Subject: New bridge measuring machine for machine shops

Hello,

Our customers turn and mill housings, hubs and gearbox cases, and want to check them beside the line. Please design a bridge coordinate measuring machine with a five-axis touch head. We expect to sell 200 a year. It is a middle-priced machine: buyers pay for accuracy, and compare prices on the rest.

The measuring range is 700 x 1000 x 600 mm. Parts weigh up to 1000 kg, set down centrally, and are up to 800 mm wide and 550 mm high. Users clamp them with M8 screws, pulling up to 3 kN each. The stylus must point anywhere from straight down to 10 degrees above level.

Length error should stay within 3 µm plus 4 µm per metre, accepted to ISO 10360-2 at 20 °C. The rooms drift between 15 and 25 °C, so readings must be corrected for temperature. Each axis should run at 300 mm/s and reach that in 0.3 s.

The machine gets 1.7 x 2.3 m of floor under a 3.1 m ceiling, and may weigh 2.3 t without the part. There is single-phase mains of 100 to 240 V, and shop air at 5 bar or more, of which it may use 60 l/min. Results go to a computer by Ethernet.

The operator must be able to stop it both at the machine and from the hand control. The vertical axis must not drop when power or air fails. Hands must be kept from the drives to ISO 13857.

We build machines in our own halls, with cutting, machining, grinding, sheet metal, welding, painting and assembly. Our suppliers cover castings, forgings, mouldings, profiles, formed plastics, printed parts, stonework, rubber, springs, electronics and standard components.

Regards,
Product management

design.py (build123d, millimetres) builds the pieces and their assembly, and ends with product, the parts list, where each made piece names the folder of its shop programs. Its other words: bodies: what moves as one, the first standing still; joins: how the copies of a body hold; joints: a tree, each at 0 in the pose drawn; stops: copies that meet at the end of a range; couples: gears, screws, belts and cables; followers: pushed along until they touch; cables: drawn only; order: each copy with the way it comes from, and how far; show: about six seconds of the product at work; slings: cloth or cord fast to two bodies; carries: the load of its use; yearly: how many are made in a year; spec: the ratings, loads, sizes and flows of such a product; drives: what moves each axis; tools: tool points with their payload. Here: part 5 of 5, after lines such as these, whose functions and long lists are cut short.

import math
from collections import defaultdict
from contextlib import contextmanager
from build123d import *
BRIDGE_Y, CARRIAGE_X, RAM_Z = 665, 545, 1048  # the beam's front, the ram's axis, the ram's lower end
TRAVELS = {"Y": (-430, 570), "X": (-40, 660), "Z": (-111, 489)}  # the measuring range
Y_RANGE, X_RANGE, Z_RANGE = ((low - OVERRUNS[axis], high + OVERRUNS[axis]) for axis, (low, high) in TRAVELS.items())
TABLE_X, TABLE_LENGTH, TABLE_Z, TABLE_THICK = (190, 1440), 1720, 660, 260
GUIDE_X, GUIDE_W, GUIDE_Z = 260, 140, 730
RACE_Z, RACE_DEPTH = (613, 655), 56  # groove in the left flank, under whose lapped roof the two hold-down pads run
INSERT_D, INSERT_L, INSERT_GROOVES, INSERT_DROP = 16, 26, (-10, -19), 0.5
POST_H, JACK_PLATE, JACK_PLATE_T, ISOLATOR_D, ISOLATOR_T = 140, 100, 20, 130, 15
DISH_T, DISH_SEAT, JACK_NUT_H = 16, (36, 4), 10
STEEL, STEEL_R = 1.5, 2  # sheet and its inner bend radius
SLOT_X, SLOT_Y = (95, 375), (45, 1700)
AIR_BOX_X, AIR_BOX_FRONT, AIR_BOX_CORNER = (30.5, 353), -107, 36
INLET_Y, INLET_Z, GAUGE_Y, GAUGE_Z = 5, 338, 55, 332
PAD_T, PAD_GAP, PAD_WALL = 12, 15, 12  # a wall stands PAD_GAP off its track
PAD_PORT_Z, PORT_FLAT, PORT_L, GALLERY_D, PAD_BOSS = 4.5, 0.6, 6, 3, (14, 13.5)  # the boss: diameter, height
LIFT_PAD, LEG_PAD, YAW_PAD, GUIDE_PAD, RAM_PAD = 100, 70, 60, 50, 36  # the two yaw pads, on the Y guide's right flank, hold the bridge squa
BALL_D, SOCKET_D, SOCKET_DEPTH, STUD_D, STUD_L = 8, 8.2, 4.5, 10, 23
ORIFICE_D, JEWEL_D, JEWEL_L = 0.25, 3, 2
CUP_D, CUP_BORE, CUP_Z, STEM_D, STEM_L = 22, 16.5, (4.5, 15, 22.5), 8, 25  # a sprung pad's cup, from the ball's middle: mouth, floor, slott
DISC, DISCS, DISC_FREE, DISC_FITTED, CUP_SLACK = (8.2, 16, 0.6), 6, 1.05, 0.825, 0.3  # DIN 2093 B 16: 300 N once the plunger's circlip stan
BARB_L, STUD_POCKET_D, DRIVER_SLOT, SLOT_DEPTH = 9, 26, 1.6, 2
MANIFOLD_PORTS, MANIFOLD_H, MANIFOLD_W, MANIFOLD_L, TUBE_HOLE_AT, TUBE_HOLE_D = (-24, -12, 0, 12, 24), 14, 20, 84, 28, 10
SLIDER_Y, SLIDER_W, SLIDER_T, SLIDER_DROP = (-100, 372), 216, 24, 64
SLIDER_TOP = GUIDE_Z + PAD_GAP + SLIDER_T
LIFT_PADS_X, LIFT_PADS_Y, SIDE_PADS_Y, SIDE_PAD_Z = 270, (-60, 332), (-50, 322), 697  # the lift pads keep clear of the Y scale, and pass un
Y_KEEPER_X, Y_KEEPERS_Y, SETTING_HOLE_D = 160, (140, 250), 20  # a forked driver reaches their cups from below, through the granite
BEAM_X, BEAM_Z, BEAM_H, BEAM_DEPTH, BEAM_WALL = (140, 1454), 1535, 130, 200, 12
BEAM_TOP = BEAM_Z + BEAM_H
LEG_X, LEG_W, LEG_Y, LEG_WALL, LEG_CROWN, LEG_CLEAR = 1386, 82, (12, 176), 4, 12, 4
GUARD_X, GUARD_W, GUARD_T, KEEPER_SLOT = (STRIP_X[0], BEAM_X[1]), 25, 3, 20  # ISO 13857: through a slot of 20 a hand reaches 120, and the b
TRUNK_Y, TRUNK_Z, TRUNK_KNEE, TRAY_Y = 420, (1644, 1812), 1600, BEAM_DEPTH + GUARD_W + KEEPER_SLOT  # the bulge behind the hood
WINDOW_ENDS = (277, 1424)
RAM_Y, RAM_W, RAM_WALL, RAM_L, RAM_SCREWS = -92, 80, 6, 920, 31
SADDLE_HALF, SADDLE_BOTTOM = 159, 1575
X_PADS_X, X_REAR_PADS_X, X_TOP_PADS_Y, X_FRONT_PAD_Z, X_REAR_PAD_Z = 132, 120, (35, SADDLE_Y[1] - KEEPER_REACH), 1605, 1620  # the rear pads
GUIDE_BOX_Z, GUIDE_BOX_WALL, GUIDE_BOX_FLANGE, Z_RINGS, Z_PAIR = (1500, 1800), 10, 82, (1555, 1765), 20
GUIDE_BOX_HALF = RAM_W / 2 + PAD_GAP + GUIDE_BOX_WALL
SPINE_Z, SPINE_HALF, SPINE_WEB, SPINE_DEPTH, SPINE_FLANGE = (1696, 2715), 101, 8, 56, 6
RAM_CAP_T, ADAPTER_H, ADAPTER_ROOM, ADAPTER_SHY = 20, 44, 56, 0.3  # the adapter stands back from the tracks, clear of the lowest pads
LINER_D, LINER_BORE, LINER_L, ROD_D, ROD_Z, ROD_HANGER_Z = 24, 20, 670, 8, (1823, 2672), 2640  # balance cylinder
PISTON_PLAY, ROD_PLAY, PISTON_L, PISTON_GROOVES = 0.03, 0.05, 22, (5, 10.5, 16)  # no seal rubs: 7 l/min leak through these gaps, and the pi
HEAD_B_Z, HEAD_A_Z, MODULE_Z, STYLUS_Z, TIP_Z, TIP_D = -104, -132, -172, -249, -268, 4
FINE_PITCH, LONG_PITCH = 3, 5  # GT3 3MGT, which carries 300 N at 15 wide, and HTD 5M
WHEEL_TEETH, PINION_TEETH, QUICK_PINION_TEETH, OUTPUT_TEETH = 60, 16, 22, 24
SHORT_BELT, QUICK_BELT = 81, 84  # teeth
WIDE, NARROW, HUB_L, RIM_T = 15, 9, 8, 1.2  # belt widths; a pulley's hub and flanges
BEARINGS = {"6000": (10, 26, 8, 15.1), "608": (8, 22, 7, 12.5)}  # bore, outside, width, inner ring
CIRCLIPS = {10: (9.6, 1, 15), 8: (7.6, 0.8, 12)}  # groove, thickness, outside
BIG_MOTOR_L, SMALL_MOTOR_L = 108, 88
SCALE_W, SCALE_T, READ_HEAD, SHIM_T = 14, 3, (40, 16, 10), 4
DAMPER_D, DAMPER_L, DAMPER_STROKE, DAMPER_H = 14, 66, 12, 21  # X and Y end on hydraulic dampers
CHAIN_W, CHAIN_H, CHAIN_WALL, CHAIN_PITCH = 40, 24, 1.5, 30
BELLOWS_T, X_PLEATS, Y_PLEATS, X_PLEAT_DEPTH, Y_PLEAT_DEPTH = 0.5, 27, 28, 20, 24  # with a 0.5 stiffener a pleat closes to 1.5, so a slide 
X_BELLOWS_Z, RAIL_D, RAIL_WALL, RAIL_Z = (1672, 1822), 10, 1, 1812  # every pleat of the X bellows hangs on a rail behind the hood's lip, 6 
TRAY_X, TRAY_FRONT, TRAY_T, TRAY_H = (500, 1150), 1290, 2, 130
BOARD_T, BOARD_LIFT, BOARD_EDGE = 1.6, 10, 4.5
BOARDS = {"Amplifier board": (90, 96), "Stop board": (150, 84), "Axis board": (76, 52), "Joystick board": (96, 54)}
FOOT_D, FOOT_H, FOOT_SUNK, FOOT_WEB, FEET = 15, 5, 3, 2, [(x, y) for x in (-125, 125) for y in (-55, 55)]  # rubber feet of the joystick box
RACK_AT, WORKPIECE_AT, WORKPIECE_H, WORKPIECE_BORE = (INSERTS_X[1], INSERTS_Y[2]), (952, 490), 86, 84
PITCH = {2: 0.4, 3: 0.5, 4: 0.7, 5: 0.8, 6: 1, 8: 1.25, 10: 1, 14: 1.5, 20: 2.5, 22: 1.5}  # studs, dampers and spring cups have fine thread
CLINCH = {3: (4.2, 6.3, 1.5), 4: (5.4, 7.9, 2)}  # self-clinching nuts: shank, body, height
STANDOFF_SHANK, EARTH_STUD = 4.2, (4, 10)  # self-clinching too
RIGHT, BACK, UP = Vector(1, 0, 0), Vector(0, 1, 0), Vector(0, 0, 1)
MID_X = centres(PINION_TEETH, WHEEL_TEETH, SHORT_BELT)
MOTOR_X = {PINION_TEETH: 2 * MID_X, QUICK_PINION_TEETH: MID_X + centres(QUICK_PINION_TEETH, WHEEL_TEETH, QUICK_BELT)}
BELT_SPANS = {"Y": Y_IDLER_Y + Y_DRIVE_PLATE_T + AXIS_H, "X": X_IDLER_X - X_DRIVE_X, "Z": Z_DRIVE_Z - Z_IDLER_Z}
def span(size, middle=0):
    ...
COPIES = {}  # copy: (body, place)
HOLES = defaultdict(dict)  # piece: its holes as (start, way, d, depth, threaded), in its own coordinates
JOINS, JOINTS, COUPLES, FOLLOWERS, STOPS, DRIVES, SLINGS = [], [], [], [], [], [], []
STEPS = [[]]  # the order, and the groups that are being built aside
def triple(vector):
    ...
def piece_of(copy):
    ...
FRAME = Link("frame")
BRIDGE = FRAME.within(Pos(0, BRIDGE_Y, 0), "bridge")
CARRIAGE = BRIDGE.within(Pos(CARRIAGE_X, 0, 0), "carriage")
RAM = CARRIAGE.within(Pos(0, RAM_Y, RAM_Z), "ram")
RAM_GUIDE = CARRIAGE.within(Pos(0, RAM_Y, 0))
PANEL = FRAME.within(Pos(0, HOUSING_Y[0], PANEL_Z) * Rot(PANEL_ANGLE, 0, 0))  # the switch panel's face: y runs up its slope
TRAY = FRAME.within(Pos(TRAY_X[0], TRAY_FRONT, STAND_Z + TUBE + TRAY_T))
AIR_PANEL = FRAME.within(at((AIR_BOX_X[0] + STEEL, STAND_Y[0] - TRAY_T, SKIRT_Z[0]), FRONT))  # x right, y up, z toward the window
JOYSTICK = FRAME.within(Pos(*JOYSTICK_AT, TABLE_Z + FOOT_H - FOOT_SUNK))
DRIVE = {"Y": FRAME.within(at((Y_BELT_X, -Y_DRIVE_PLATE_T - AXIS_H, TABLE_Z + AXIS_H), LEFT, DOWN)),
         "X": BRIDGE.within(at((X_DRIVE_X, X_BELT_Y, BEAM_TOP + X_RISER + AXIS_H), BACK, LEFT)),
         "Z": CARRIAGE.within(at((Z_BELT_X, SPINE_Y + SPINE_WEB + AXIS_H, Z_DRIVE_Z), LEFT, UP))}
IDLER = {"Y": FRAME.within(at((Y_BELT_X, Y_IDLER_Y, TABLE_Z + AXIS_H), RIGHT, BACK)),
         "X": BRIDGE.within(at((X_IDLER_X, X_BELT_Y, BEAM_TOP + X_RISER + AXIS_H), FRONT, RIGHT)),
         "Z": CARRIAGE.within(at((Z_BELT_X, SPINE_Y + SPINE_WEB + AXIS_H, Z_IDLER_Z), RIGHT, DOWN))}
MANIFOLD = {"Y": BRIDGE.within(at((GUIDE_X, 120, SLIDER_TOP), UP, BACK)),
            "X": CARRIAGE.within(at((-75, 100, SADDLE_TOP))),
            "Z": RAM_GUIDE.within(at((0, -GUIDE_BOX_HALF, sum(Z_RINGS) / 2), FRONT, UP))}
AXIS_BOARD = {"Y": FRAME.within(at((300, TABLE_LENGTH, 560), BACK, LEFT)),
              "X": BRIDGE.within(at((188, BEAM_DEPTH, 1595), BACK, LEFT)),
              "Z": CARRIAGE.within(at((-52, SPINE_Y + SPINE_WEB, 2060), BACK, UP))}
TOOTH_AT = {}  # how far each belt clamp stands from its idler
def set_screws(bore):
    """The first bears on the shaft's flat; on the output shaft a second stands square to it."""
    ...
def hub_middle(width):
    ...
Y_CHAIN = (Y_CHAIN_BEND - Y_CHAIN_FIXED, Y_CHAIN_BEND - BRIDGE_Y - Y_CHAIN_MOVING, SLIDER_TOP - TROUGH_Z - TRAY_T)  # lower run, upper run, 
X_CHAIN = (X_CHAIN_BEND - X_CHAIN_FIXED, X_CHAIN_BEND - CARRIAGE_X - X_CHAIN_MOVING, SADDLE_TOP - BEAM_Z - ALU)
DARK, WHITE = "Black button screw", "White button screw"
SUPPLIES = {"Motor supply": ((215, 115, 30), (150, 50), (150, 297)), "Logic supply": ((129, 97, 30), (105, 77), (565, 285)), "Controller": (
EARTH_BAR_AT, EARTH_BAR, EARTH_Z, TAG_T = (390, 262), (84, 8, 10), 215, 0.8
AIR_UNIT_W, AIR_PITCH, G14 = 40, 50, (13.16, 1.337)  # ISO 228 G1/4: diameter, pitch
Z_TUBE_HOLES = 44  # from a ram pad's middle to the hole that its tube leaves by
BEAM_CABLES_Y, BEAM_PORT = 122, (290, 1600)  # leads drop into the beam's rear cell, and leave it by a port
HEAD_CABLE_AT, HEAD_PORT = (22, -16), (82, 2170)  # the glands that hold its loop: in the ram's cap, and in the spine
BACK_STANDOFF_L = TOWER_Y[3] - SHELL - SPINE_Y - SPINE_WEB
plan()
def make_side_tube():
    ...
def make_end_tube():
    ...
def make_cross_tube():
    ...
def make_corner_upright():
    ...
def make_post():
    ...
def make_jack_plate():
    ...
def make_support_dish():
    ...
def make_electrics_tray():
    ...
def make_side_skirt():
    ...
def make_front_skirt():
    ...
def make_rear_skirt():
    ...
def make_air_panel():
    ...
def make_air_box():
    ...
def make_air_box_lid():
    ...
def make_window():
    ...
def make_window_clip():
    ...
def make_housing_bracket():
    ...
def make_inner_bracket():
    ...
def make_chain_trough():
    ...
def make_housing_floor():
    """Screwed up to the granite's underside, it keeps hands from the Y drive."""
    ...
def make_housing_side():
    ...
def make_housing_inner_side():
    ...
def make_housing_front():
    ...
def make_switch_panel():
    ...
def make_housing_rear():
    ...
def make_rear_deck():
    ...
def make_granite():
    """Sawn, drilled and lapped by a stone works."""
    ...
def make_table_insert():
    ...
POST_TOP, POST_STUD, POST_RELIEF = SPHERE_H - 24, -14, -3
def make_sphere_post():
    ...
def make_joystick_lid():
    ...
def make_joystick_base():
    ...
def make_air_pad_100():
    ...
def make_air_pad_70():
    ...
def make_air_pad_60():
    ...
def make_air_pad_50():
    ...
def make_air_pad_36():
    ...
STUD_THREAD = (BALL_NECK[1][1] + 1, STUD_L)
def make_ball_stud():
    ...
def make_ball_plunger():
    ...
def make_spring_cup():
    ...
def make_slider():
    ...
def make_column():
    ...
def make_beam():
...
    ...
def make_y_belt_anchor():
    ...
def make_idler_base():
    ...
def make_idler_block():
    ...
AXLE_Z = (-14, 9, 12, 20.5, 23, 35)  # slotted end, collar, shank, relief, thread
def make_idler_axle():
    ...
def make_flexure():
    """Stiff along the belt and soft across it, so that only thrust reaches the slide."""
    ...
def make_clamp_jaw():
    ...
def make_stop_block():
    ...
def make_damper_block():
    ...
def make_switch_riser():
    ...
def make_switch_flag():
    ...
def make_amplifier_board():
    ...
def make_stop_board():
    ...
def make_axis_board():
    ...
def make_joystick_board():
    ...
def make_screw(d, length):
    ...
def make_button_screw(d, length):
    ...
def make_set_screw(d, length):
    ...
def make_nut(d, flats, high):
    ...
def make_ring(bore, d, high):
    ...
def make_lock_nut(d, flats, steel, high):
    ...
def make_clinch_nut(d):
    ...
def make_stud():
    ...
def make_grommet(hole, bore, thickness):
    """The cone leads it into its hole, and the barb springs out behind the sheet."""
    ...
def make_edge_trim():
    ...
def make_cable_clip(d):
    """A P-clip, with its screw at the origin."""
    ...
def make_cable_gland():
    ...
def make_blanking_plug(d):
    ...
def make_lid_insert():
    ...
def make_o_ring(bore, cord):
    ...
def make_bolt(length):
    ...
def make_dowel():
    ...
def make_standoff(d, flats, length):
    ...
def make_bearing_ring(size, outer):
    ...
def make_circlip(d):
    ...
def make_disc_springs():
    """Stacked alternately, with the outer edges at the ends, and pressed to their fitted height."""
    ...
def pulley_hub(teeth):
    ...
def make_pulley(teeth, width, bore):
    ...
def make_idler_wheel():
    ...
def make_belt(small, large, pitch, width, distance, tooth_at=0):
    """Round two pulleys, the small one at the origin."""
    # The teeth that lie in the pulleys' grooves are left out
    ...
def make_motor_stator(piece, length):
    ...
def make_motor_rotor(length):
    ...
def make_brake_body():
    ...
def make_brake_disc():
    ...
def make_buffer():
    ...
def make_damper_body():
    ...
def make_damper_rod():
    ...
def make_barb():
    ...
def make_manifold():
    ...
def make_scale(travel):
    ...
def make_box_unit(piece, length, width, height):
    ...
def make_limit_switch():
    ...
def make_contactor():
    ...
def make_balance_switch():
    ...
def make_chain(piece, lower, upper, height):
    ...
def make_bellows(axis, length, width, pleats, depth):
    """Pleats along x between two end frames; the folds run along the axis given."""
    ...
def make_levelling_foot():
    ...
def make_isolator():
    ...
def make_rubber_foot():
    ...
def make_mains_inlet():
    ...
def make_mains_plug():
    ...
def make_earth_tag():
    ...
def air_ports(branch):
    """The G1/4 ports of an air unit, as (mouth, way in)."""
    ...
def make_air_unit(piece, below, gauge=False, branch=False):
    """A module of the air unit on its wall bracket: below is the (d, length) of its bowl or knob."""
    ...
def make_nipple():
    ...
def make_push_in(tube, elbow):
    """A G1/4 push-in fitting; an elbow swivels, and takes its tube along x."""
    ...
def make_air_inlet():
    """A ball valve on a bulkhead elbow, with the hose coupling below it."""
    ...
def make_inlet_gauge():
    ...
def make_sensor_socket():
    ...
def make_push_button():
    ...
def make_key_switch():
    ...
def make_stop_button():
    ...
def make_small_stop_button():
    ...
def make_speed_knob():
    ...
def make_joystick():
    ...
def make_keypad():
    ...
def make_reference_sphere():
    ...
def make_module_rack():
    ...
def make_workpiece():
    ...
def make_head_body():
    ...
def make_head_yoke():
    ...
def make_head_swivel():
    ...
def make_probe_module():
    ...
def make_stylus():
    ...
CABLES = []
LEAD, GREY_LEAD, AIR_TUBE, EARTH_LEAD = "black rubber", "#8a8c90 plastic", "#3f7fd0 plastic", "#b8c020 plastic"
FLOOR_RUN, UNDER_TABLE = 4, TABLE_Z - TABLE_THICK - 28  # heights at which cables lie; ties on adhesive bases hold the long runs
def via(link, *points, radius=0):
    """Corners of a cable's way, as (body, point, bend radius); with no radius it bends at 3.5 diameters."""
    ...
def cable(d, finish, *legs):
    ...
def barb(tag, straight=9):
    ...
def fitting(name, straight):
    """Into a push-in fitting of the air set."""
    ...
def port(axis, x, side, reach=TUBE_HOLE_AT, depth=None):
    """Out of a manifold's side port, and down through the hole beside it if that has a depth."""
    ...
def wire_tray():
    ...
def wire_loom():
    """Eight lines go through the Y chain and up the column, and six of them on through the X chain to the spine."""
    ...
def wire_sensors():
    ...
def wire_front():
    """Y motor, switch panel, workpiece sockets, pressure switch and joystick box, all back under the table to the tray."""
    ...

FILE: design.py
def pipe_air():
    x, z = AIR_BOX_X[0] - 18, INLET_Z - 68
    cable(8, LEAD, via(FRAME, (x, INLET_Y, z), (x, INLET_Y, FLOOR_RUN), radius=50), via(FRAME, (-35, -165, FLOOR_RUN), (245, -165, FLOOR_RUN), (790, -110, FLOOR_RUN), (1400, -190, FLOOR_RUN), radius=70))  # supply hose
    cable(6, AIR_TUBE, via(FRAME, (AIR_BOX_X[0] + 12, INLET_Y, INLET_Z), (AIR_BOX_X[0] + 35, INLET_Y, INLET_Z), (AIR_BOX_X[0] + 35, INLET_Y - 50, INLET_Z - 10)), fitting("inlet", 62))
    cable(4, AIR_TUBE, via(FRAME, (AIR_BOX_X[0] + 12, GAUGE_Y, GAUGE_Z), (AIR_BOX_X[0] + 28, GAUGE_Y, GAUGE_Z)), fitting("gauge", 22))
    drop = SLIDER_T + 6
    for end, x in enumerate((MANIFOLD_PORTS[1], MANIFOLD_PORTS[3])):
        cable(4, AIR_TUBE, port("Y", 0, 1 - 2 * end, depth=drop + 3), barb(f"Y lift {end}", 50))
        for side, name in ((1, "left"), (-1, "right")):
            y, out = MANIFOLD["Y"].point((x, 0, 0)).Y - BRIDGE_Y, GUIDE_X - side * (GUIDE_W / 2 + PAD_PORT_Z + 1)
            cable(4, AIR_TUBE, port("Y", x, side, depth=drop), via(BRIDGE, (out, y, SLIDER_TOP - drop), (out, y, SIDE_PAD_Z)), barb(f"Y {name} {end}", 30))
    out, low = TABLE_X[0] - 12, RACE_Z[1] - PAD_PORT_Z
    for k, x in enumerate(MANIFOLD_PORTS[::4]):
        y, turn = MANIFOLD["Y"].point((x, 0, 0)).Y - BRIDGE_Y, Y_KEEPERS_Y[k] - GUIDE_PAD / 2 + PORT_FLAT - BARB_L - 22
        cable(4, AIR_TUBE, port("Y", x, 1, depth=drop), via(BRIDGE, (out, y, SLIDER_TOP - drop), (out, y, SIDE_PAD_Z), (out, turn, low)), barb(f"Y under {k}", 22))
    foot, y = barb("Y leg", 11), BEAM_CABLES_Y
    cable(4, AIR_TUBE, port("Y", MANIFOLD_PORTS[4], -1), via(BRIDGE, (GUIDE_X + TUBE_HOLE_AT, 144, 900), (GUIDE_X + 18, y, 1450), (GUIDE_X, y, 1500), (GUIDE_X, y, BEAM_Z + 32), (LEG_X - 20, y, BEAM_Z + 32), (LEG_X - 20, y, 1400)),
          [(foot[0][0], foot[0][1] + UP * 120, 0)], foot)
    drop, rear, slot, top = PAD_WALL + 6, BEAM_DEPTH + PAD_PORT_Z + 1, TRAY_Y - KEEPER_SLOT / 2, BEAM_TOP + PAD_GAP - 6
    for x, front, back in zip(MANIFOLD_PORTS[1:], ("top left", "front left", "front right", "top right"), ("rear left", "under", "rear right", "top rear")):
        hole = MANIFOLD["X"].point((x, 0, 0)).X - CARRIAGE_X
        ways = {"top left": [(hole, X_TOP_PADS_Y[0], top - 3)], "top right": [(hole, X_TOP_PADS_Y[0], top)], "top rear": [(hole, X_TOP_PADS_Y[1], top - 3)],
                "front left": [(hole, -PAD_PORT_Z, top), (hole, -PAD_PORT_Z, X_FRONT_PAD_Z)], "front right": [(hole, -PAD_PORT_Z, top), (hole, -PAD_PORT_Z, X_FRONT_PAD_Z)],
                "rear left": [(-X_REAR_PADS_X, rear, top)], "rear right": [(hole, rear, top), (X_REAR_PADS_X, rear, top)],
                "under": [(hole, rear, top), (hole, rear, SADDLE_BOTTOM - 10), (hole, slot, SADDLE_BOTTOM - 10), (hole, slot, BEAM_Z - PAD_PORT_Z), (hole, X_TOP_PADS_Y[1], BEAM_Z - PAD_PORT_Z)]}
        for name, side in ((front, -1), (back, 1)):
            cable(4, AIR_TUBE, port("X", x, side, depth=drop), via(CARRIAGE, *ways[name]), barb("X " + name)[1:])
    half, gap = GUIDE_BOX_HALF, RAM_W / 2 + PAD_PORT_Z
    for side, name in ((1, "left"), (-1, "right")):
        for ring, (z, inward) in enumerate(zip(Z_RINGS, (1, -1))):
            hole = z + inward * Z_TUBE_HOLES
            cable(4, AIR_TUBE, port("Z", -inward * MANIFOLD_PORTS[4], side, 25), via(RAM_GUIDE, (-side * Z_PAIR, -half - 11, hole), (-side * Z_PAIR, -gap, hole)), barb(f"Z front {name} {ring}")[1:])
            cable(4, AIR_TUBE, port("Z", -inward * MANIFOLD_PORTS[3], side, half + 11), via(RAM_GUIDE, (-side * (half + 11), 0, hole), (-side * gap, 0, hole)), barb(f"Z {name} {ring}")[1:])
        cable(4, AIR_TUBE, port("Z", 0, side, half + 18), via(RAM_GUIDE, (-side * (half + 18), gap, Z_RINGS[side < 0])), barb(f"Z rear {int(side < 0)}")[1:])


wire_tray()
wire_loom()
wire_sensors()
wire_front()
pipe_air()


# ---------------------------------------------------------------- the product

WHITE_PAINT, WHITE_PLASTIC, DARK_PAINT, RED_PAINT = "#f1f1ee paint", "#f1f1ee plastic", "#3b3c40 paint", "#c92a1e paint"
GREY_ANODISED, BLACK = "#9b9b98 anodised aluminium", "black plastic"
AL_MACHINED, AL_EXTRUDED, AL_SHEET, AL_CAST = "aluminium 6061-T6", "aluminium 6063-T6", "aluminium 5052-H32", "aluminium A356"


def thread(male, d, start, end, pitch=None):
    return {"male": male, "d": d, "pitch": pitch or PITCH[d], "from": list(start), "to": list(end)}


def axial(male, d, start, end, pitch=None):
    return thread(male, d, (0, 0, start), (0, 0, end), pitch)


def air_threads(branch=False):
    return [thread(False, G14[0], mouth, mouth + way * 11, G14[1]) for mouth, way in air_ports(branch)]


def made(material, finish, *pieces):
    """Pieces that the shop makes; the threads that take the ball studs and spring cups are listed with them."""
    entries = {piece: {"folder": piece.lower().replace(" ", "_"), "material": material, "finish": finish} for piece in pieces}
    for piece, entry in entries.items():
        threads = [thread(False, d, start, start + way * depth) for start, way, d, depth, _ in HOLES[piece].values() if d in (STUD_D, CUP_D)] + OWN_THREADS.get(piece, [])
        entry.update({"threads": threads} if threads else {})
    return entries


def bought(piece, name, material, finish, grams, *threads, **more):
    threads = [*threads, *(thread(False, d, start, start + way * depth) for start, way, d, depth, threaded in HOLES[piece].values() if threaded)]
    return {piece: {"bought": name, "material": material, "finish": finish, "grams": grams, **({"threads": threads} if threads else {}), **more}}


def standard(piece, name, finish=None):
    return {piece: {"bought": name, **({"finish": finish} if finish else {})}}


OWN_THREADS = {"Jack plate": [axial(False, 20, 0, JACK_PLATE_T)], "Ball stud": [axial(True, STUD_D, *STUD_THREAD)], "Spring cup": [axial(True, CUP_D, *CUP_Z[::2])], "Idler axle": [axial(True, 8, *AXLE_Z[4:])],
               "Spine": [thread(False, 12, *((HEAD_PORT[0], y, HEAD_PORT[1] - SPINE_Z[0]) for y in (SPINE_WEB, 0)), 1.5)],
               "Ram cap": [thread(False, 12, *((*HEAD_CABLE_AT, z) for z in (RAM_CAP_T, 0)), 1.5)],
               "Balance rod": [axial(True, 8, 0, ROD_THREADS[0])], "Piston": [axial(False, 8, PISTON_L, PISTON_L - 12)],
               "Sphere post": [axial(True, 8, POST_RELIEF, POST_STUD), axial(False, 4, POST_TOP, POST_TOP - 10)], "Table insert": [axial(False, 8, 0, -INSERT_L)],
               **{f"Air pad {d}": [thread(False, 5, (d / 2 - PORT_FLAT, 0, PAD_PORT_Z), (d / 2 - PORT_FLAT - PORT_L, 0, PAD_PORT_Z))] for d in (LIFT_PAD, LEG_PAD, YAW_PAD, GUIDE_PAD, RAM_PAD)}}
SCREW_KINDS = {"Screw": ("ISO4762", None), "Set screw": ("ISO4026", None), DARK: ("ISO7380", "blackened steel"), WHITE: ("ISO7380", WHITE_PAINT)}
HEAD, BRAKE = "five-axis touch probe head with two servo motors and angle encoders, 24 V", "spring-applied holding brake 1.5 N m, 24 V 9 W, bore 8 with flat, 56 x 32, flange"
Y_MOTOR, XZ_MOTOR = "DC servo motor 48 V 100 W, 0.32 N m, 3000 rpm, with encoder", "DC servo motor 48 V 60 W, 0.19 N m, 3000 rpm, with encoder"
DAMPER = "hydraulic shock absorber M14 x 1.5, stroke 12, 15 J, for 150 kg from 0.1 m/s, with return spring and stop face"
M12, M22 = axial(True, 12, 0, -12, 1), axial(True, 22, 0, -15, 1.5)

def pieces():
    entries = [
        made("mild steel S235", DARK_PAINT, "Side tube", "End tube", "Cross tube", "Corner upright", "Post", "Jack plate"),
        made("mild steel S235", "zinc steel", "Support dish", "Housing bracket", "Inner bracket"),
        made("galvanised steel DX51D", "zinc steel", "Electrics tray", "Air panel", "Chain trough"),
        made("steel DC01", DARK_PAINT, "Side skirt", "Front skirt", "Rear skirt", "Air box", "Air box lid", "Housing side", "Housing inner side", "Housing front", "Switch panel", "Housing rear", "Rear deck", "Housing floor"),
        made("acrylic", "#3a1a14 clear", "Window"),
        made("stainless steel 304", "stainless steel", "Window clip", "Seal plate", "Balance rod", "Bellows rail"),
        made("stainless steel 303", "stainless steel", "Table insert", "Sphere post"),
        made("stainless spring steel 301", "stainless steel", "Flexure"),
        made("steel C45", "steel", "Output shaft", "Countershaft", "Idler axle", "Eccentric sleeve"),
        made("alloy steel 42CrMo4", "blackened steel", "Ball stud", "Ball plunger", "Spring cup"),
        made("phosphor bronze", "bronze", "Piston", "Rod bush"),
        made(AL_CAST, "aluminium", "Slider", "Column", "Saddle"),
        made(AL_EXTRUDED, GREY_ANODISED, "Beam", "Ram"),
        made(AL_EXTRUDED, WHITE_PAINT, "Leg", "Beam cap", "Slot guard"),
        made(AL_EXTRUDED, RED_PAINT, "Red strip"),
        made(AL_EXTRUDED, "aluminium", "Ram guide", "Spine", "Keeper", "Rod hanger", "Drive housing", "Stop block", "Idler base", "Y belt anchor"),
        made(AL_MACHINED, "#4c4c48 anodised aluminium", "Air pad 100", "Air pad 70", "Air pad 60", "Air pad 50", "Air pad 36"),
        made(AL_MACHINED, "aluminium", "Leg foot", "Ram cap", "Y drive plate", "X drive plate", "Idler riser", "Idler block", "X belt anchor", "Clamp plate", "Clamp jaw", "Damper block", "Switch riser"),
        made(AL_MACHINED, "#1c1c1e anodised aluminium", "Head adapter"),
        made(AL_SHEET, "aluminium", "Y chain bracket", "X chain bracket", "Y bellows plate", "X bellows plate", "Switch flag"),
        made(AL_SHEET, WHITE_PAINT, "Hood", "Beam back", "Left end plate", "Right end plate", "Column side", "Tower side", "Chin plate"),
        made("ABS", WHITE_PLASTIC, "Column cover", "Column crown", "Column toe", "Tower front", "Tower chin", "Left wing", "Right wing", "Cover block"),
        made("ABS", "#c92a1e plastic", "Tower back"),
        made("PA12", WHITE_PAINT, "Joystick lid"),
        made("acetal (POM)", BLACK, "Joystick base"),
        made("FR4", "green", *BOARDS),
        bought("Granite", "granite surface plate 1250 x 1720 x 260 with integral guide, lapped, grade 00", "granite", "#515256 granite", 1544000),
        bought("Cylinder liner", "honed cylinder tube 24 x 2, bore 20 H6, Ra 0.1, cut to 670 and chamfered", "stainless steel 304", "stainless steel", 730),
        bought("Levelling foot", "levelling foot M20 x 90, base 100, 2000 kg", "mild steel S235", "zinc steel", 1100, axial(True, 20, 32, 115)),
        bought("Isolator", "anti-vibration pad 124 x 15, 1700 kg", "rubber", "black rubber", 240),
        standard("Support bolt", "ISO4017 M20x80"), standard("Anti-tip bolt", "ISO4017 M20x100"), standard("Jack nut", "ISO4035 M20"), standard("Stud nut", "ISO4035 M10x1"),
        *(standard(f"Clinch nut M{d}", f"CLINCH M{d}") for d in CLINCH), *(standard(f"Lock nut M{d}", f"ISO10511 M{d}") for d in (4, 8)),
        standard("Clinch standoff", f"STANDOFF M3x{TRAY_T + BOARD_LIFT}"), standard("Stud", "STUD M{}x{}".format(*EARTH_STUD)),
        *(bought(f"Grommet {hole}", f"push-in rubber grommet with a lead-in cone, hole {hole}, bore {bore}, {t} mm panel", "rubber", "black rubber", hole / 10, flexible=True) for hole, bore, t in ((12, 8, TRAY_T), (20, 15, STEEL), (50, 42, STEEL))),
        bought("Edge trim", "rubber grommet strip for a 2 mm panel, 250 long", "rubber", "black rubber", 6, flexible=True),
        *(bought(f"Cable clip {d}", f"nylon P-clip {d} mm, 10 wide, M4, black", "PA6", BLACK, 0.7, flexible=True) for d in (5, 6)),
        standard("Cable gland", "GLAND M12", BLACK), bought("Rubber foot", f"screw-on rubber foot {FOOT_D} x {FOOT_H} with a steel washer inside, for M3", "rubber", "black rubber", 1),
        bought("Gland nut", "lock nut M12 x 1.5 for a cable gland", "PA6", BLACK, 1, axial(False, 12, 0, 5, 1.5)),
        standard("Lid insert", "INSERT M4x8"), standard("Rod nut", "ISO4035 M8"), standard("Rod washer", "ISO7089 M8"), standard("Dowel", "ISO2338 6x20"), standard("Pad ring", "ORING 7.5x1"), standard("Gland ring", "ORING 12x2"),
        *(standard(f"Bearing {size} {ring}", "BEARING " + size) for size in BEARINGS for ring in ("outer", "inner")),
        *(bought(f"Circlip {d}", f"external circlip DIN 471 {d} x {CIRCLIPS[d][1]}", "spring steel", "blackened steel", 0.4, flexible=True) for d in CIRCLIPS),
        bought("Disc springs", f"stack of {DISCS} disc springs DIN 2093 B, 16 x 8.2 x 0.6, free {DISCS * DISC_FREE:g} high, 300 N at {DISCS * DISC_FITTED:g}", "spring steel", "blackened steel", 4.2, flexible=True),
        bought("Damping ring", "rubber damping ring 20 x 8.2 x 8", "rubber NBR", "black rubber", 3),
        bought("Board standoff", "hexagon standoff M3 x 10, male and female", "brass C360", "brass", 2, axial(True, 3, 0, -6), axial(False, 3, BOARD_LIFT, BOARD_LIFT - 8)),
        *(bought(piece, f"hexagon standoff M4 x {length}, male and female", "brass C360", "nickel", length / 3, axial(True, 4, 0, -8), axial(False, 4, length, length - 12))
          for piece, length in (("Cover standoff 35", 35), ("Cover standoff 40", 40), ("Back standoff", BACK_STANDOFF_L))),
        bought("Panel nut M12", "panel nut M12 x 1", "brass C360", "nickel", 2, axial(False, 12, 0, 3, 1)),
        bought("Panel nut M22", "panel nut M22 x 1.5", "PA6", BLACK, 2, axial(False, 22, 0, 5, 1.5)),
        bought("Y motor stator", Y_MOTOR, "mild steel S235", "black paint", 900), bought("Y motor rotor", Y_MOTOR, "steel C45", "steel", 400),
        bought("XZ motor stator", XZ_MOTOR, "mild steel S235", "black paint", 650), bought("XZ motor rotor", XZ_MOTOR, "steel C45", "steel", 260),
        bought("Brake body", BRAKE, "mild steel S235", "zinc steel", 340), bought("Brake disc", BRAKE, "mild steel S235", "blackened steel", 30),
        bought("Idler wheel", "timing idler pulley HTD 5M, 24 teeth, 15 mm belt, bore 22", AL_MACHINED, "aluminium", 35),
        *(bought(piece, f"timing belt GT3 3MGT, 3 mm pitch, {width} wide, endless, {teeth * FINE_PITCH} long, {teeth} teeth", "rubber", "black rubber", width * 0.6, flexible=True)
          for piece, width, teeth in (("Second stage belt", WIDE, SHORT_BELT), ("First stage belt", NARROW, SHORT_BELT), ("Quick stage belt", NARROW, QUICK_BELT))),
        *(bought(axis + " belt", f"timing belt HTD 5M, steel cords, {WIDE} wide, {2 * length + OUTPUT_TEETH * LONG_PITCH} long", "rubber", "black rubber", round(length / 8), flexible=True) for axis, length in BELT_SPANS.items()),
        *(bought(axis + " scale", f"absolute glass scale, 0.1 micron, {travel[1] - travel[0]} mm", "glass", "#c9b36a paint", round((travel[1] - travel[0]) / 9)) for axis, travel in TRAVELS.items()),
        bought("Head shim", "laminated shim 40 x 16 x 4, peeled in steps of 0.05", "brass C260", "brass", 21),
        bought("Read head", "read head for an absolute glass scale, 5 V", "aluminium", "black paint", 20),
        bought("Temperature sensor", "digital temperature sensor 5 V, 0.05 K", "aluminium", "aluminium", 2),
        bought("Limit switch", "inductive proximity switch 24 V, PNP, normally closed, 5 mm on aluminium", "PBT-GF30", "#e0a020 plastic", 12),
        bought("Buffer", "rubber buffer 20 x 15 with stud M6", "rubber", "black rubber", 12, axial(True, 6, 0, -10)),
        bought("Damper body", DAMPER, "steel C45", "blackened steel", 55, axial(True, DAMPER_D, -3, -DAMPER_L)), bought("Damper rod", DAMPER, "stainless steel 420", "stainless steel", 5), standard("Damper nut", "ISO4035 M14x1.5"),
        bought("Orifice", "sapphire orifice 0.25 in a knurled brass holder 3 x 2", "brass C360", "brass", 0.1),
        *(bought(f"Blanking plug {d}", f"blanking plug for a {d} mm push-in port", "PBT-GF30", "white plastic", 0.5) for d in (4, 6)),
        bought("Barb", "barb fitting M5 for 4 mm tube, with its sealing washer", "brass C360", "nickel", 1.5, axial(True, 5, 0, -4)),
        bought("Manifold", "push-in air manifold, 6 mm through, ten ports of 4 mm, 10 bar", "PBT-GF30", "#2b62b0 plastic", 35),
        *(bought(piece, f"energy chain {CHAIN_W} x {CHAIN_H} with end brackets", "PA6", BLACK, 350, flexible=True) for piece in ("Y chain", "X chain")),  # stiff links on hinges
        *(bought(piece, "pleated way cover of coated fabric, with a PVC stiffener in each pleat and end frames", "fabric", "#18181a fabric", grams, flexible=True)
          for piece, grams in (("Front Y bellows", 330), ("Rear Y bellows", 330), ("Left X bellows", 150), ("Right X bellows", 150))),
        bought("Motor supply", "enclosed power supply 48 V 350 W, 100 to 240 V, with terminal cover", "aluminium", "aluminium", 760),
        bought("Logic supply", "enclosed power supply 24 V 108 W, 100 to 240 V, with terminal cover", "aluminium", "aluminium", 340),
        bought("Controller", "five-axis motion controller with scale counters, probe latch and Ethernet, 24 V 40 W", "aluminium", "#30343a paint", 2200),
        bought("Contactor", "contactor, coil 24 V DC 3 W with suppressor, two poles 20 A at 60 V DC, two make contacts and one mirror break contact", "PA6 V0", "#5a5d62 plastic", 230),
        bought("Mains inlet", "IEC C14 inlet with switch and 6.3 A fuse, 250 V, with insulating boot", "PA6 V0", BLACK, 35),
        bought("Mains plug", "IEC C13 connector with strain relief, moulded on its cord, 250 V 10 A", "PVC", BLACK, 30),
        bought("Earth tag", "ring terminal M4 for the earth wire", "copper", "tin", 1), bought("Earth bar", "earth terminal bar, seven ways of 2.5 mm2", "brass C360", "brass", 45),
        bought("Air filter", "air filter 5 micron, G1/4, 10 bar", "aluminium", "#b9bcc0 paint", 220, *air_threads(True)),
        bought("Mist separator", "mist separator 0.3 micron, G1/4, 10 bar", "aluminium", "#b9bcc0 paint", 240, *air_threads()),
        *(bought(piece, "precision air regulator with gauge, relieving, G1/4, 0.1 to 7 bar", "aluminium", "#b9bcc0 paint", 300, *air_threads()) for piece in ("Bearing regulator", "Balance regulator")),
        bought("Pressure switch", "pressure switch 24 V 1 A on a G1/4 branch block, opens under 3.5 bar", "aluminium", "#d06a20 paint", 150, *air_threads(True)),
        bought("Balance switch", "in-line pressure switch 24 V 1 A, push-in inlet 6 mm and outlet 4 mm, opens under 2.6 bar", "PBT-GF30", "#d06a20 plastic", 30),
        bought("Nipple", "hexagon nipple R1/4", "brass CW617N", "nickel", 14, *(axial(True, G14[0], 3 * way, 12 * way, G14[1]) for way in (-1, 1))),
        *(bought(f"Push-in {kind} {tube}", f"push-in {kind} G1/4, {tube} mm tube, 10 bar", "brass CW617N", "nickel", 20, axial(True, G14[0], 0, -7, G14[1])) for kind, tube in (("elbow", 4), ("elbow", 6), ("fitting", 6))),
        bought("Air inlet", "ball valve on an M12 x 1 bulkhead elbow, with hose coupling and 6 mm push-in outlet, venting, 16 bar", "brass CW617N", "nickel", 210, M12),
        bought("Inlet gauge", "pressure gauge 28 mm, 10 bar, with 4 mm push-in port", "brass CW617N", "chrome", 40, M12),
        bought("Sensor socket", "circular socket 12 mm, 3 pins, for a workpiece temperature sensor", "zinc", "nickel", 8, M12),
        bought("Key switch", "key selector switch 22 mm, 24 V 3 A", "PA6", BLACK, 45, M22), bought("Push button", "push button 22 mm, 24 V 3 A", "zinc", "chrome", 40, M22),
        bought("Stop button", "emergency stop button 22 mm, two break contacts, 24 V 3 A", "PA6", "#d0281e plastic", 55, M22),
        bought("Small stop button", "emergency stop button 12 mm, two break contacts, 24 V 1 A", "PA6", "#d0281e plastic", 15, M12),
        bought("Speed knob", "potentiometer 10 k with knob", "aluminium", "aluminium", 14, M12), bought("Joystick", "two-axis Hall joystick 5 V", "PA6", BLACK, 45, M22),
        bought("Keypad", "membrane keypad, 18 keys", "PET", "#4a5070 plastic", 12),
        bought("Reference sphere", "ceramic reference sphere 20 mm on a stem, M4", "ceramic", "white plastic", 20, axial(True, 4, -24, -32)),
        bought("Module rack", "change rack for three probe modules", "aluminium", "#2a2a2c paint", 320),
        bought("Workpiece", "turned steel hub, the part being measured", "steel C45", "steel", 3400, prop=True),
        bought("Head body", HEAD, "aluminium", "#1c1c1e paint", 560), bought("Head yoke", HEAD, "aluminium", "#1c1c1e paint", 190), bought("Head swivel", HEAD, "steel C45", "#1c1c1e paint", 60),
        bought("Probe module", "touch-trigger stylus module, 0.08 N, with its magnet and a 50 mm extension", "stainless steel 420", "stainless steel", 12, axial(False, 2, STYLUS_Z - MODULE_Z, STYLUS_Z - MODULE_Z + 5)),
        bought("Stylus", "stylus M2 x 19 with a 4 mm ruby ball", "stainless steel 303", "#b0203a paint", 0.6, axial(True, 2, 0, 3)),
    ]
    for piece in dict.fromkeys(map(piece_of, COPIES)):
        kind, _, size = piece.rpartition(" ")
        if kind in SCREW_KINDS:
            entries.append(standard(piece, f"{SCREW_KINDS[kind][0]} {size}", SCREW_KINDS[kind][1]))
        elif piece.startswith("Pulley"):
            teeth, width, bore = int(piece.split()[1][:-1]), int(piece.split()[2]), int(size)
            hub = [thread(False, 4 if teeth > QUICK_PINION_TEETH else 3, *(way * (d / 2) + UP * hub_middle(width) for d in (bore, pulley_hub(teeth)))) for way in set_screws(bore)]
            entries.append(bought(piece, f"timing pulley {'HTD 5M' if teeth == OUTPUT_TEETH else 'GT3 3MGT'}, {teeth} teeth, {width} mm belt, bore {bore}", AL_MACHINED, "aluminium", round(teeth * width / 7), *hub))
    return {piece: entry for group in entries for piece, entry in group.items()}


def show():
    x, y, tip = WORKPIECE_AT[0] - CARRIAGE_X, WORKPIECE_AT[1] - BRIDGE_Y - RAM_Y, RAM_Z + TIP_Z
    down, touch = TABLE_Z + WORKPIECE_H - 12 - tip, (WORKPIECE_BORE - TIP_D) / 2
    return [{"move": {"Z": 150}, "seconds": 0.6}, {"move": {"X": x, "Y": y}, "seconds": 1.4}, {"move": {"Z": down}, "seconds": 0.7},
            {"move": {"X": x + touch}, "seconds": 0.3}, {"move": {"X": x - touch}, "seconds": 0.4}, {"move": {"X": x}, "seconds": 0.2},
            {"move": {"Z": 400}, "seconds": 1.4}, {"move": {"X": 620, "Y": 480, "A": 90, "B": 180}, "seconds": 1.8},
            {"move": {"X": 100, "Y": 0, "Z": 200, "A": 0, "B": 0}, "seconds": 1.8}, {"move": {"X": 0, "Z": 0}, "seconds": 0.7}]


def placed(piece, shape):
    return [place * shape for copy, (_, place) in COPIES.items() if piece_of(copy) == piece]


if __name__ == "__main__":
    assembly = Compound(children=[
        *placed("Side tube", make_side_tube()),  # Side tube
        *placed("End tube", make_end_tube()),  # End tube
        *placed("Cross tube", make_cross_tube()),  # Cross tube
        *placed("Corner upright", make_corner_upright()),  # Corner upright
        *placed("Post", make_post()),  # Post
        *placed("Jack plate", make_jack_plate()),  # Jack plate
        *placed("Levelling foot", make_levelling_foot()),  # Levelling foot
        *placed("Jack nut", make_nut(20, 30, JACK_NUT_H)),  # Jack nut
        *placed("Support bolt", make_bolt(80)),  # Support bolt
        *placed("Anti-tip bolt", make_bolt(100)),  # Anti-tip bolt
        *placed("Support dish", make_support_dish()),  # Support dish
        *placed("Isolator", make_isolator()),  # Isolator
        *placed("Electrics tray", make_electrics_tray()),  # Electrics tray
        *placed("Stud", make_stud()),  # Stud
        *placed("Earth tag", make_earth_tag()),  # Earth tag
        *placed("Lock nut M4", make_lock_nut(4, 7, 3.2, 5)),  # Lock nut M4
        *placed("Cable clip 6", make_cable_clip(6)),  # Cable clip 6
        *placed("Earth bar", make_box_unit("Earth bar", *EARTH_BAR)),  # Earth bar
        *placed("Clinch nut M4", make_clinch_nut(4)),  # Clinch nut M4
        *placed("Motor supply", make_box_unit("Motor supply", *SUPPLIES["Motor supply"][0])),  # Motor supply
        *placed("Logic supply", make_box_unit("Logic supply", *SUPPLIES["Logic supply"][0])),  # Logic supply
        *placed("Controller", make_box_unit("Controller", *SUPPLIES["Controller"][0])),  # Controller
        *placed("Clinch standoff", make_ring(3, STANDOFF_SHANK, TRAY_T + BOARD_LIFT)),  # Clinch standoff
        *placed("Amplifier board", make_amplifier_board()),  # Amplifier board
        *placed("Stop board", make_stop_board()),  # Stop board
        *placed("Contactor", make_contactor()),  # Contactor
        *placed("Mains inlet", make_mains_inlet()),  # Mains inlet
        *placed("Clinch nut M3", make_clinch_nut(3)),  # Clinch nut M3
        *placed("Granite", make_granite()),  # Granite
        *placed("Table insert", make_table_insert()),  # Table insert
        *placed("Y scale", make_scale(Y_RANGE)),  # Y scale
        *placed("Temperature sensor", make_box_unit("Temperature sensor", 20, 8, 4)),  # Temperature sensor
        *placed("Board standoff", make_standoff(3, 5.5, BOARD_LIFT)),  # Board standoff
        *placed("Axis board", make_axis_board()),  # Axis board
        *placed("Housing floor", make_housing_floor()),  # Housing floor
        *placed("Grommet 50", make_grommet(50, 42, STEEL)),  # Grommet 50
        *placed("Grommet 20", make_grommet(20, 15, STEEL)),  # Grommet 20
        *placed("Housing bracket", make_housing_bracket()),  # Housing bracket
        *placed("Inner bracket", make_inner_bracket()),  # Inner bracket
        *placed("Chain trough", make_chain_trough()),  # Chain trough
        *placed("Cable clip 5", make_cable_clip(5)),  # Cable clip 5
        *placed("Y drive plate", make_y_drive_plate()),  # Y drive plate
        *placed("Drive housing", make_drive_housing()),  # Drive housing
        *placed("Eccentric sleeve", make_eccentric_sleeve()),  # Eccentric sleeve
        *placed("Pulley 60T 15 bore 10", make_pulley(60, 15, 10)),  # Pulley 60T 15 bore 10
        *placed("Pulley 16T 15 bore 8", make_pulley(16, 15, 8)),  # Pulley 16T 15 bore 8
        *placed("Second stage belt", make_belt(PINION_TEETH, WHEEL_TEETH, FINE_PITCH, WIDE, MID_X)),  # Second stage belt
        *placed("Output shaft", make_output_shaft()),  # Output shaft
        *placed("Bearing 6000 outer", make_bearing_ring("6000", True)),  # Bearing 6000 outer
        *placed("Bearing 6000 inner", make_bearing_ring("6000", False)),  # Bearing 6000 inner
        *placed("Circlip 10", make_circlip(10)),  # Circlip 10
        *placed("Countershaft", make_countershaft()),  # Countershaft
        *placed("Bearing 608 outer", make_bearing_ring("608", True)),  # Bearing 608 outer
        *placed("Bearing 608 inner", make_bearing_ring("608", False)),  # Bearing 608 inner
        *placed("Circlip 8", make_circlip(8)),  # Circlip 8
        *placed("Y motor stator", make_motor_stator("Y motor stator", BIG_MOTOR_L)),  # Y motor stator
        *placed("Y motor rotor", make_motor_rotor(BIG_MOTOR_L)),  # Y motor rotor
        *placed("Pulley 60T 9 bore 8", make_pulley(60, 9, 8)),  # Pulley 60T 9 bore 8
        *placed("Pulley 16T 9 bore 6", make_pulley(16, 9, 6)),  # Pulley 16T 9 bore 6
        *placed("Pulley 24T 15 bore 10", make_pulley(24, 15, 10)),  # Pulley 24T 15 bore 10
        *placed("First stage belt", make_belt(PINION_TEETH, WHEEL_TEETH, FINE_PITCH, NARROW, MID_X)),  # First stage belt
        *placed("Slider", make_slider()),  # Slider
        *placed("Ball stud", make_ball_stud()),  # Ball stud
        *placed("Stud nut", make_nut(10, 16, 5)),  # Stud nut
        *placed("Ball plunger", make_ball_plunger()),  # Ball plunger
        *placed("Disc springs", make_disc_springs()),  # Disc springs
        *placed("Spring cup", make_spring_cup()),  # Spring cup
        *placed("Pad ring", make_o_ring(7.5, 1)),  # Pad ring
        *placed("Air pad 100", make_air_pad_100()),  # Air pad 100
        *placed("Orifice", make_ring(ORIFICE_D, JEWEL_D, JEWEL_L)),  # Orifice
        *placed("Barb", make_barb()),  # Barb
        *placed("Air pad 50", make_air_pad_50()),  # Air pad 50
        *placed("Air pad 60", make_air_pad_60()),  # Air pad 60
        *placed("Head shim", make_box_unit("Head shim", *READ_HEAD[:2], SHIM_T)),  # Head shim
        *placed("Read head", make_box_unit("Read head", *READ_HEAD)),  # Read head
        *placed("Manifold", make_manifold()),  # Manifold
        *placed("Blanking plug 4", make_blanking_plug(4)),  # Blanking plug 4
        *placed("Y belt anchor", make_y_belt_anchor()),  # Y belt anchor
        *placed("Keeper", make_keeper()),  # Keeper
        *placed("Idler base", make_idler_base()),  # Idler base
        *placed("Idler block", make_idler_block()),  # Idler block
        *placed("Idler axle", make_idler_axle()),  # Idler axle
        *placed("Lock nut M8", make_lock_nut(8, 13, 6.8, 9.2)),  # Lock nut M8
        *placed("Idler wheel", make_idler_wheel()),  # Idler wheel
        *placed("Flexure", make_flexure()),  # Flexure
        *placed("Y belt", make_belt(OUTPUT_TEETH, OUTPUT_TEETH, LONG_PITCH, WIDE, BELT_SPANS["Y"], TOOTH_AT["Y"])),  # Y belt
        *placed("Clamp plate", make_clamp_plate()),  # Clamp plate
        *placed("Clamp jaw", make_clamp_jaw()),  # Clamp jaw
        *placed("Stop block", make_stop_block()),  # Stop block
        *placed("Buffer", make_buffer()),  # Buffer
        *placed("Damper block", make_damper_block()),  # Damper block
        *placed("Damper body", make_damper_body()),  # Damper body
        *placed("Damper rod", make_damper_rod()),  # Damper rod
        *placed("Damper nut", make_nut(DAMPER_D, 21, 7)),  # Damper nut
        *placed("Switch riser", make_switch_riser()),  # Switch riser
        *placed("Limit switch", make_limit_switch()),  # Limit switch
        *placed("Y chain bracket", make_y_chain_bracket()),  # Y chain bracket
        *placed("Y chain", make_chain("Y chain", *Y_CHAIN)),  # Y chain
        *placed("Switch flag", make_switch_flag()),  # Switch flag
        *placed("Y bellows plate", make_y_bellows_plate()),  # Y bellows plate
        *placed("Column", make_column()),  # Column
        *placed("Dowel", make_dowel()),  # Dowel
        *placed("Leg foot", make_leg_foot()),  # Leg foot
        *placed("Air pad 70", make_air_pad_70()),  # Air pad 70
        *placed("Leg", make_leg()),  # Leg
        *placed("Beam", make_beam()),  # Beam
        *placed("X scale", make_scale(X_RANGE)),  # X scale
        *placed("Slot guard", make_slot_guard()),  # Slot guard
        *placed("Saddle", make_saddle()),  # Saddle
        *placed("Red strip", make_red_strip()),  # Red strip
        *placed("X drive plate", make_x_drive_plate()),  # X drive plate
        *placed("XZ motor stator", make_motor_stator("XZ motor stator", SMALL_MOTOR_L)),  # XZ motor stator
        *placed("XZ motor rotor", make_motor_rotor(SMALL_MOTOR_L)),  # XZ motor rotor
        *placed("Pulley 22T 9 bore 6", make_pulley(22, 9, 6)),  # Pulley 22T 9 bore 6
        *placed("Quick stage belt", make_belt(QUICK_PINION_TEETH, WHEEL_TEETH, FINE_PITCH, NARROW, MOTOR_X[QUICK_PINION_TEETH] - MID_X)),  # Quick stage belt
        *placed("Idler riser", make_idler_riser()),  # Idler riser
        *placed("X belt anchor", make_x_belt_anchor()),  # X belt anchor
        *placed("X belt", make_belt(OUTPUT_TEETH, OUTPUT_TEETH, LONG_PITCH, WIDE, BELT_SPANS["X"], TOOTH_AT["X"])),  # X belt
        *placed("Ram guide", make_ram_guide()),  # Ram guide
        *placed("Air pad 36", make_air_pad_36()),  # Air pad 36
        *placed("Blanking plug 6", make_blanking_plug(6)),  # Blanking plug 6
        *placed("Chin plate", make_chin_plate()),  # Chin plate
        *placed("Ram", make_ram()),  # Ram
        *placed("Z scale", make_scale(Z_RANGE)),  # Z scale
        *placed("Ram cap", make_ram_cap()),  # Ram cap
        *placed("Cylinder liner", make_cylinder_liner()),  # Cylinder liner
        *placed("Balance rod", make_balance_rod()),  # Balance rod
        *placed("Rod nut", make_nut(8, 13, 4)),  # Rod nut
        *placed("Piston", make_piston()),  # Piston
        *placed("Gland ring", make_o_ring(11.7, 2)),  # Gland ring
        *placed("Rod bush", make_rod_bush()),  # Rod bush
        *placed("Seal plate", make_seal_plate()),  # Seal plate
        *placed("Spine", make_spine()),  # Spine
        *placed("Cable gland", make_cable_gland()),  # Cable gland
        *placed("Rod washer", make_ring(8.4, 16, 1.6)),  # Rod washer
        *placed("Damping ring", make_ring(8.2, 20, 8)),  # Damping ring
        *placed("Rod hanger", make_rod_hanger()),  # Rod hanger
        *placed("Brake body", make_brake_body()),  # Brake body
        *placed("Brake disc", make_brake_disc()),  # Brake disc
        *placed("Balance switch", make_balance_switch()),  # Balance switch
        *placed("Z belt", make_belt(OUTPUT_TEETH, OUTPUT_TEETH, LONG_PITCH, WIDE, BELT_SPANS["Z"], TOOTH_AT["Z"])),  # Z belt
        *placed("Head adapter", make_head_adapter()),  # Head adapter
        *placed("Head body", make_head_body()),  # Head body
        *placed("Head yoke", make_head_yoke()),  # Head yoke
        *placed("Head swivel", make_head_swivel()),  # Head swivel
        *placed("Housing side", make_housing_side()),  # Housing side
        *placed("Housing inner side", make_housing_inner_side()),  # Housing inner side
        *placed("Sensor socket", make_sensor_socket()),  # Sensor socket
        *placed("Panel nut M12", make_nut(12, 15, 3)),  # Panel nut M12
        *placed("Housing front", make_housing_front()),  # Housing front
        *placed("Switch panel", make_switch_panel()),  # Switch panel
        *placed("Key switch", make_key_switch()),  # Key switch
        *placed("Panel nut M22", make_nut(22, 27, 5)),  # Panel nut M22
        *placed("Push button", make_push_button()),  # Push button
        *placed("Stop button", make_stop_button()),  # Stop button
        *placed("Housing rear", make_housing_rear()),  # Housing rear
        *placed("Rear deck", make_rear_deck()),  # Rear deck
        *placed("Front Y bellows", make_bellows("Y", BRIDGE_Y + SLIDER_Y[0] - SLOT_Y[0] - STEEL - STEEL_R, span(SLOT_X[1] - SLOT_X[0] - 6), Y_PLEATS, Y_PLEAT_DEPTH)),  # Front Y bellows
        *placed("Rear Y bellows", make_bellows("Y", SLOT_Y[1] - STEEL - STEEL_R - BRIDGE_Y - SLIDER_Y[1], span(SLOT_X[1] - SLOT_X[0] - 6), Y_PLEATS, Y_PLEAT_DEPTH)),  # Rear Y bellows
        *placed("Air panel", make_air_panel()),  # Air panel
        *placed("Grommet 12", make_grommet(12, 8, TRAY_T)),  # Grommet 12
        *placed("Air filter", make_air_unit("Air filter", (36, 90), branch=True)),  # Air filter
        *placed("Mist separator", make_air_unit("Mist separator", (36, 100))),  # Mist separator
        *placed("Bearing regulator", make_air_unit("Bearing regulator", (30, 48), True)),  # Bearing regulator
        *placed("Pressure switch", make_air_unit("Pressure switch", (24, 30), branch=True)),  # Pressure switch
        *placed("Balance regulator", make_air_unit("Balance regulator", (30, 48), True)),  # Balance regulator
        *placed("Nipple", make_nipple()),  # Nipple
        *placed("Push-in elbow 6", make_push_in(6, True)),  # Push-in elbow 6
        *placed("Push-in elbow 4", make_push_in(4, True)),  # Push-in elbow 4
        *placed("Push-in fitting 6", make_push_in(6, False)),  # Push-in fitting 6
        *placed("Air box", make_air_box()),  # Air box
        *placed("Air box lid", make_air_box_lid()),  # Air box lid
        *placed("Window", make_window()),  # Window
        *placed("Window clip", make_window_clip()),  # Window clip
        *placed("Air inlet", make_air_inlet()),  # Air inlet
        *placed("Inlet gauge", make_inlet_gauge()),  # Inlet gauge
        *placed("Side skirt", make_side_skirt()),  # Side skirt
        *placed("Front skirt", make_front_skirt()),  # Front skirt
        *placed("Rear skirt", make_rear_skirt()),  # Rear skirt
        *placed("Mains plug", make_mains_plug()),  # Mains plug
        *placed("Cover standoff 35", make_standoff(4, 7, 35)),  # Cover standoff 35
        *placed("Cover standoff 40", make_standoff(4, 7, 40)),  # Cover standoff 40
        *placed("Column cover", make_column_cover()),  # Column cover
        *placed("Column crown", make_column_crown()),  # Column crown
        *placed("Column toe", make_column_toe()),  # Column toe
        *placed("Cover block", make_cover_block()),  # Cover block
        *placed("Column side", make_column_side()),  # Column side
        *placed("Left end plate", make_left_end_plate()),  # Left end plate
        *placed("Beam cap", make_beam_cap()),  # Beam cap
        *placed("Right end plate", make_right_end_plate()),  # Right end plate
        *placed("Beam back", make_beam_back()),  # Beam back
        *placed("Edge trim", make_edge_trim()),  # Edge trim
        *placed("X chain bracket", make_x_chain_bracket()),  # X chain bracket
        *placed("X chain", make_chain("X chain", *X_CHAIN)),  # X chain
        *placed("X bellows plate", make_x_bellows_plate()),  # X bellows plate
        *placed("Bellows rail", make_bellows_rail()),  # Bellows rail
        *placed("Left X bellows", make_bellows("Z", CARRIAGE_X - SADDLE_HALF - WINDOW_ENDS[0], X_BELLOWS_Z, X_PLEATS, X_PLEAT_DEPTH)),  # Left X bellows
        *placed("Right X bellows", make_bellows("Z", WINDOW_ENDS[1] - CARRIAGE_X - SADDLE_HALF, X_BELLOWS_Z, X_PLEATS, X_PLEAT_DEPTH)),  # Right X bellows
        *placed("Hood", make_hood()),  # Hood
        *placed("Tower front", make_tower_front()),  # Tower front
        *placed("Tower side", make_tower_side()),  # Tower side
        *placed("Back standoff", make_standoff(4, 7, BACK_STANDOFF_L)),  # Back standoff
        *placed("Tower back", make_tower_back()),  # Tower back
        *placed("Tower chin", make_tower_chin()),  # Tower chin
        *placed("Left wing", make_left_wing()),  # Left wing
        *placed("Right wing", make_right_wing()),  # Right wing
        *placed("Probe module", make_probe_module()),  # Probe module
        *placed("Stylus", make_stylus()),  # Stylus
        *placed("Sphere post", make_sphere_post()),  # Sphere post
        *placed("Reference sphere", make_reference_sphere()),  # Reference sphere
        *placed("Module rack", make_module_rack()),  # Module rack
        *placed("Workpiece", make_workpiece()),  # Workpiece
        *placed("Joystick base", make_joystick_base()),  # Joystick base
        *placed("Joystick board", make_joystick_board()),  # Joystick board
        *placed("Joystick lid", make_joystick_lid()),  # Joystick lid
        *placed("Lid insert", make_lid_insert()),  # Lid insert
        *placed("Gland nut", make_nut(12, 15, 5)),  # Gland nut
        *placed("Joystick", make_joystick()),  # Joystick
        *placed("Small stop button", make_small_stop_button()),  # Small stop button
        *placed("Speed knob", make_speed_knob()),  # Speed knob
        *placed("Keypad", make_keypad()),  # Keypad
        *placed("Rubber foot", make_rubber_foot()),  # Rubber foot
        *placed("Black button screw M3x8", make_button_screw(3, 8)),  # Black button screw M3x8
        *placed("Black button screw M4x6", make_button_screw(4, 6)),  # Black button screw M4x6
        *placed("Black button screw M4x10", make_button_screw(4, 10)),  # Black button screw M4x10
        *placed("Screw M3x4", make_screw(3, 4)),  # Screw M3x4
        *placed("Screw M3x6", make_screw(3, 6)),  # Screw M3x6
        *placed("Screw M3x8", make_screw(3, 8)),  # Screw M3x8
        *placed("Screw M3x10", make_screw(3, 10)),  # Screw M3x10
        *placed("Screw M3x12", make_screw(3, 12)),  # Screw M3x12
        *placed("Screw M3x20", make_screw(3, 20)),  # Screw M3x20
        *placed("Screw M3x30", make_screw(3, 30)),  # Screw M3x30
        *placed("Screw M3x40", make_screw(3, 40)),  # Screw M3x40
        *placed("Screw M4x6", make_screw(4, 6)),  # Screw M4x6
        *placed("Screw M4x8", make_screw(4, 8)),  # Screw M4x8
        *placed("Screw M4x10", make_screw(4, 10)),  # Screw M4x10
        *placed("Screw M4x14", make_screw(4, 14)),  # Screw M4x14
        *placed("Screw M4x16", make_screw(4, 16)),  # Screw M4x16
        *placed("Screw M4x20", make_screw(4, 20)),  # Screw M4x20
        *placed("Screw M4x25", make_screw(4, 25)),  # Screw M4x25
        *placed("Screw M5x8", make_screw(5, 8)),  # Screw M5x8
        *placed("Screw M5x12", make_screw(5, 12)),  # Screw M5x12
        *placed("Screw M5x16", make_screw(5, 16)),  # Screw M5x16
        *placed("Screw M5x20", make_screw(5, 20)),  # Screw M5x20
        *placed("Screw M5x30", make_screw(5, 30)),  # Screw M5x30
        *placed("Screw M5x40", make_screw(5, 40)),  # Screw M5x40
        *placed("Screw M5x50", make_screw(5, 50)),  # Screw M5x50
        *placed("Screw M6x16", make_screw(6, 16)),  # Screw M6x16
        *placed("Screw M6x18", make_screw(6, 18)),  # Screw M6x18
        *placed("Screw M6x20", make_screw(6, 20)),  # Screw M6x20
        *placed("Screw M6x25", make_screw(6, 25)),  # Screw M6x25
        *placed("Screw M6x30", make_screw(6, 30)),  # Screw M6x30
        *placed("Screw M6x45", make_screw(6, 45)),  # Screw M6x45
        *placed("Screw M8x25", make_screw(8, 25)),  # Screw M8x25
        *placed("Screw M8x30", make_screw(8, 30)),  # Screw M8x30
        *placed("Set screw M3x5", make_set_screw(3, 5)),  # Set screw M3x5
        *placed("Set screw M4x6", make_set_screw(4, 6)),  # Set screw M4x6
        *placed("Set screw M6x12", make_set_screw(6, 12)),  # Set screw M6x12
        *placed("White button screw M3x8", make_button_screw(3, 8)),  # White button screw M3x8
        *placed("White button screw M4x6", make_button_screw(4, 6)),  # White button screw M4x6
        *placed("White button screw M4x8", make_button_screw(4, 8)),  # White button screw M4x8
        *placed("White button screw M4x10", make_button_screw(4, 10)),  # White button screw M4x10

        *placed("White button screw M4x12", make_button_screw(4, 12)),  # White button screw M4x12
        *placed("White button screw M4x16", make_button_screw(4, 16)),  # White button screw M4x16
        *placed("White button screw M5x16", make_button_screw(5, 16)),  # White button screw M5x16
    ])

product = {
    "name": "Bridge coordinate measuring machine 700 x 1000 x 600",
    "yearly": 200,
    "pieces": pieces(),
    "bodies": {body: [copy for copy in COPIES if COPIES[copy][0] == body] for body in dict.fromkeys(body for body, _ in COPIES.values())},
    "joins": JOINS,
    "joints": JOINTS,
    "stops": STOPS,
    "couples": COUPLES,
    "followers": FOLLOWERS,
    "drives": DRIVES,
    "slings": SLINGS,
    "tools": [{"on": "Stylus-1", "at": triple(RAM.point((0, 0, TIP_Z))), "payload_kg": 0.03}],
    "carries": [{"on": ["Granite-1"], "newtons": 9810}],
    # Mains 230 V, 2.2 A: cord, fused and switched inlet, a three-core lead to each supply. Earth goes to its own stud in the tray, and from the earth bar to the stand and each skirt; nothing above the stand sees more than 60 V.
    # 48 V, 7.3 A: motor supply, two contactors in series (20 A at 60 V DC), stop board, three amplifier boards (6.3 A fuse each), motor cables with the encoders' pairs; the Y motor peaks at 4.7 A, X and Z at 2.8 A.
    # A shunt on the stop board burns what the motors give back as they brake, from 53 V.
    # 24 V, 4.5 A: logic supply to the stop board (contactor coils, Z brake 0.4 A, panel switches, both pressure switches, joystick box) and to the controller.
    # 24 V, 1.7 A from the controller: the head's two motors, encoders and probe; three axis boards, each with two limit switches.
    # 5 V, 0.5 A on each axis board: two temperature sensors and the read heads (Y on the beam's board, X and Z on the spine's); the controller reads the workpiece sensors.
    # Both stop buttons are wired to the stop board, and open both sides of the contactors' coils; key switch, off button, the switches on bearing and balance air, and the controller's watchdog and limits open the plus side.
    # Start passes through both mirror contacts, so a welded contactor bars it. Only with both contactors in do the amplifiers' relays pick up and the controller's brake output get its 24 V; it frees the ram once the servo holds.
    # On any stop or loss of mains those relays fall back and put 4.7 ohm across each motor: from 300 mm/s the bridge stops within 46 mm and the carriage within 37, and the brake takes the ram.
    # Air 4 bar, 40 l/min: valve, filter, mist separator, regulator, three manifolds, 27 pads; a second regulator holds the balance cylinder at 2.9 bar, which carries the ram's 78 N.
    # Speeding up at 1.33 m/s2 asks 200 N of the Y drive, 67 N of X and 52 N of the balanced Z; the brake holds 295 N.
    "cables": CABLES,
    "order": STEPS[0],
    "show": show(),
    "spec": {"size": [1470, 2000, 2730], "grams": 1972000, "volts": 230, "watts": 500, "mates": [["Table insert-1", "M8"]],
             "flows": [{"of": "air", "bar": 3, "in": triple(RAM_GUIDE.point((0, 0, ROD_Z[1] + BARB_L - 1))), "out": triple(RAM_GUIDE.point((7, 0, ROD_Z[0] + 60))), "bore": 1.5}]},
}
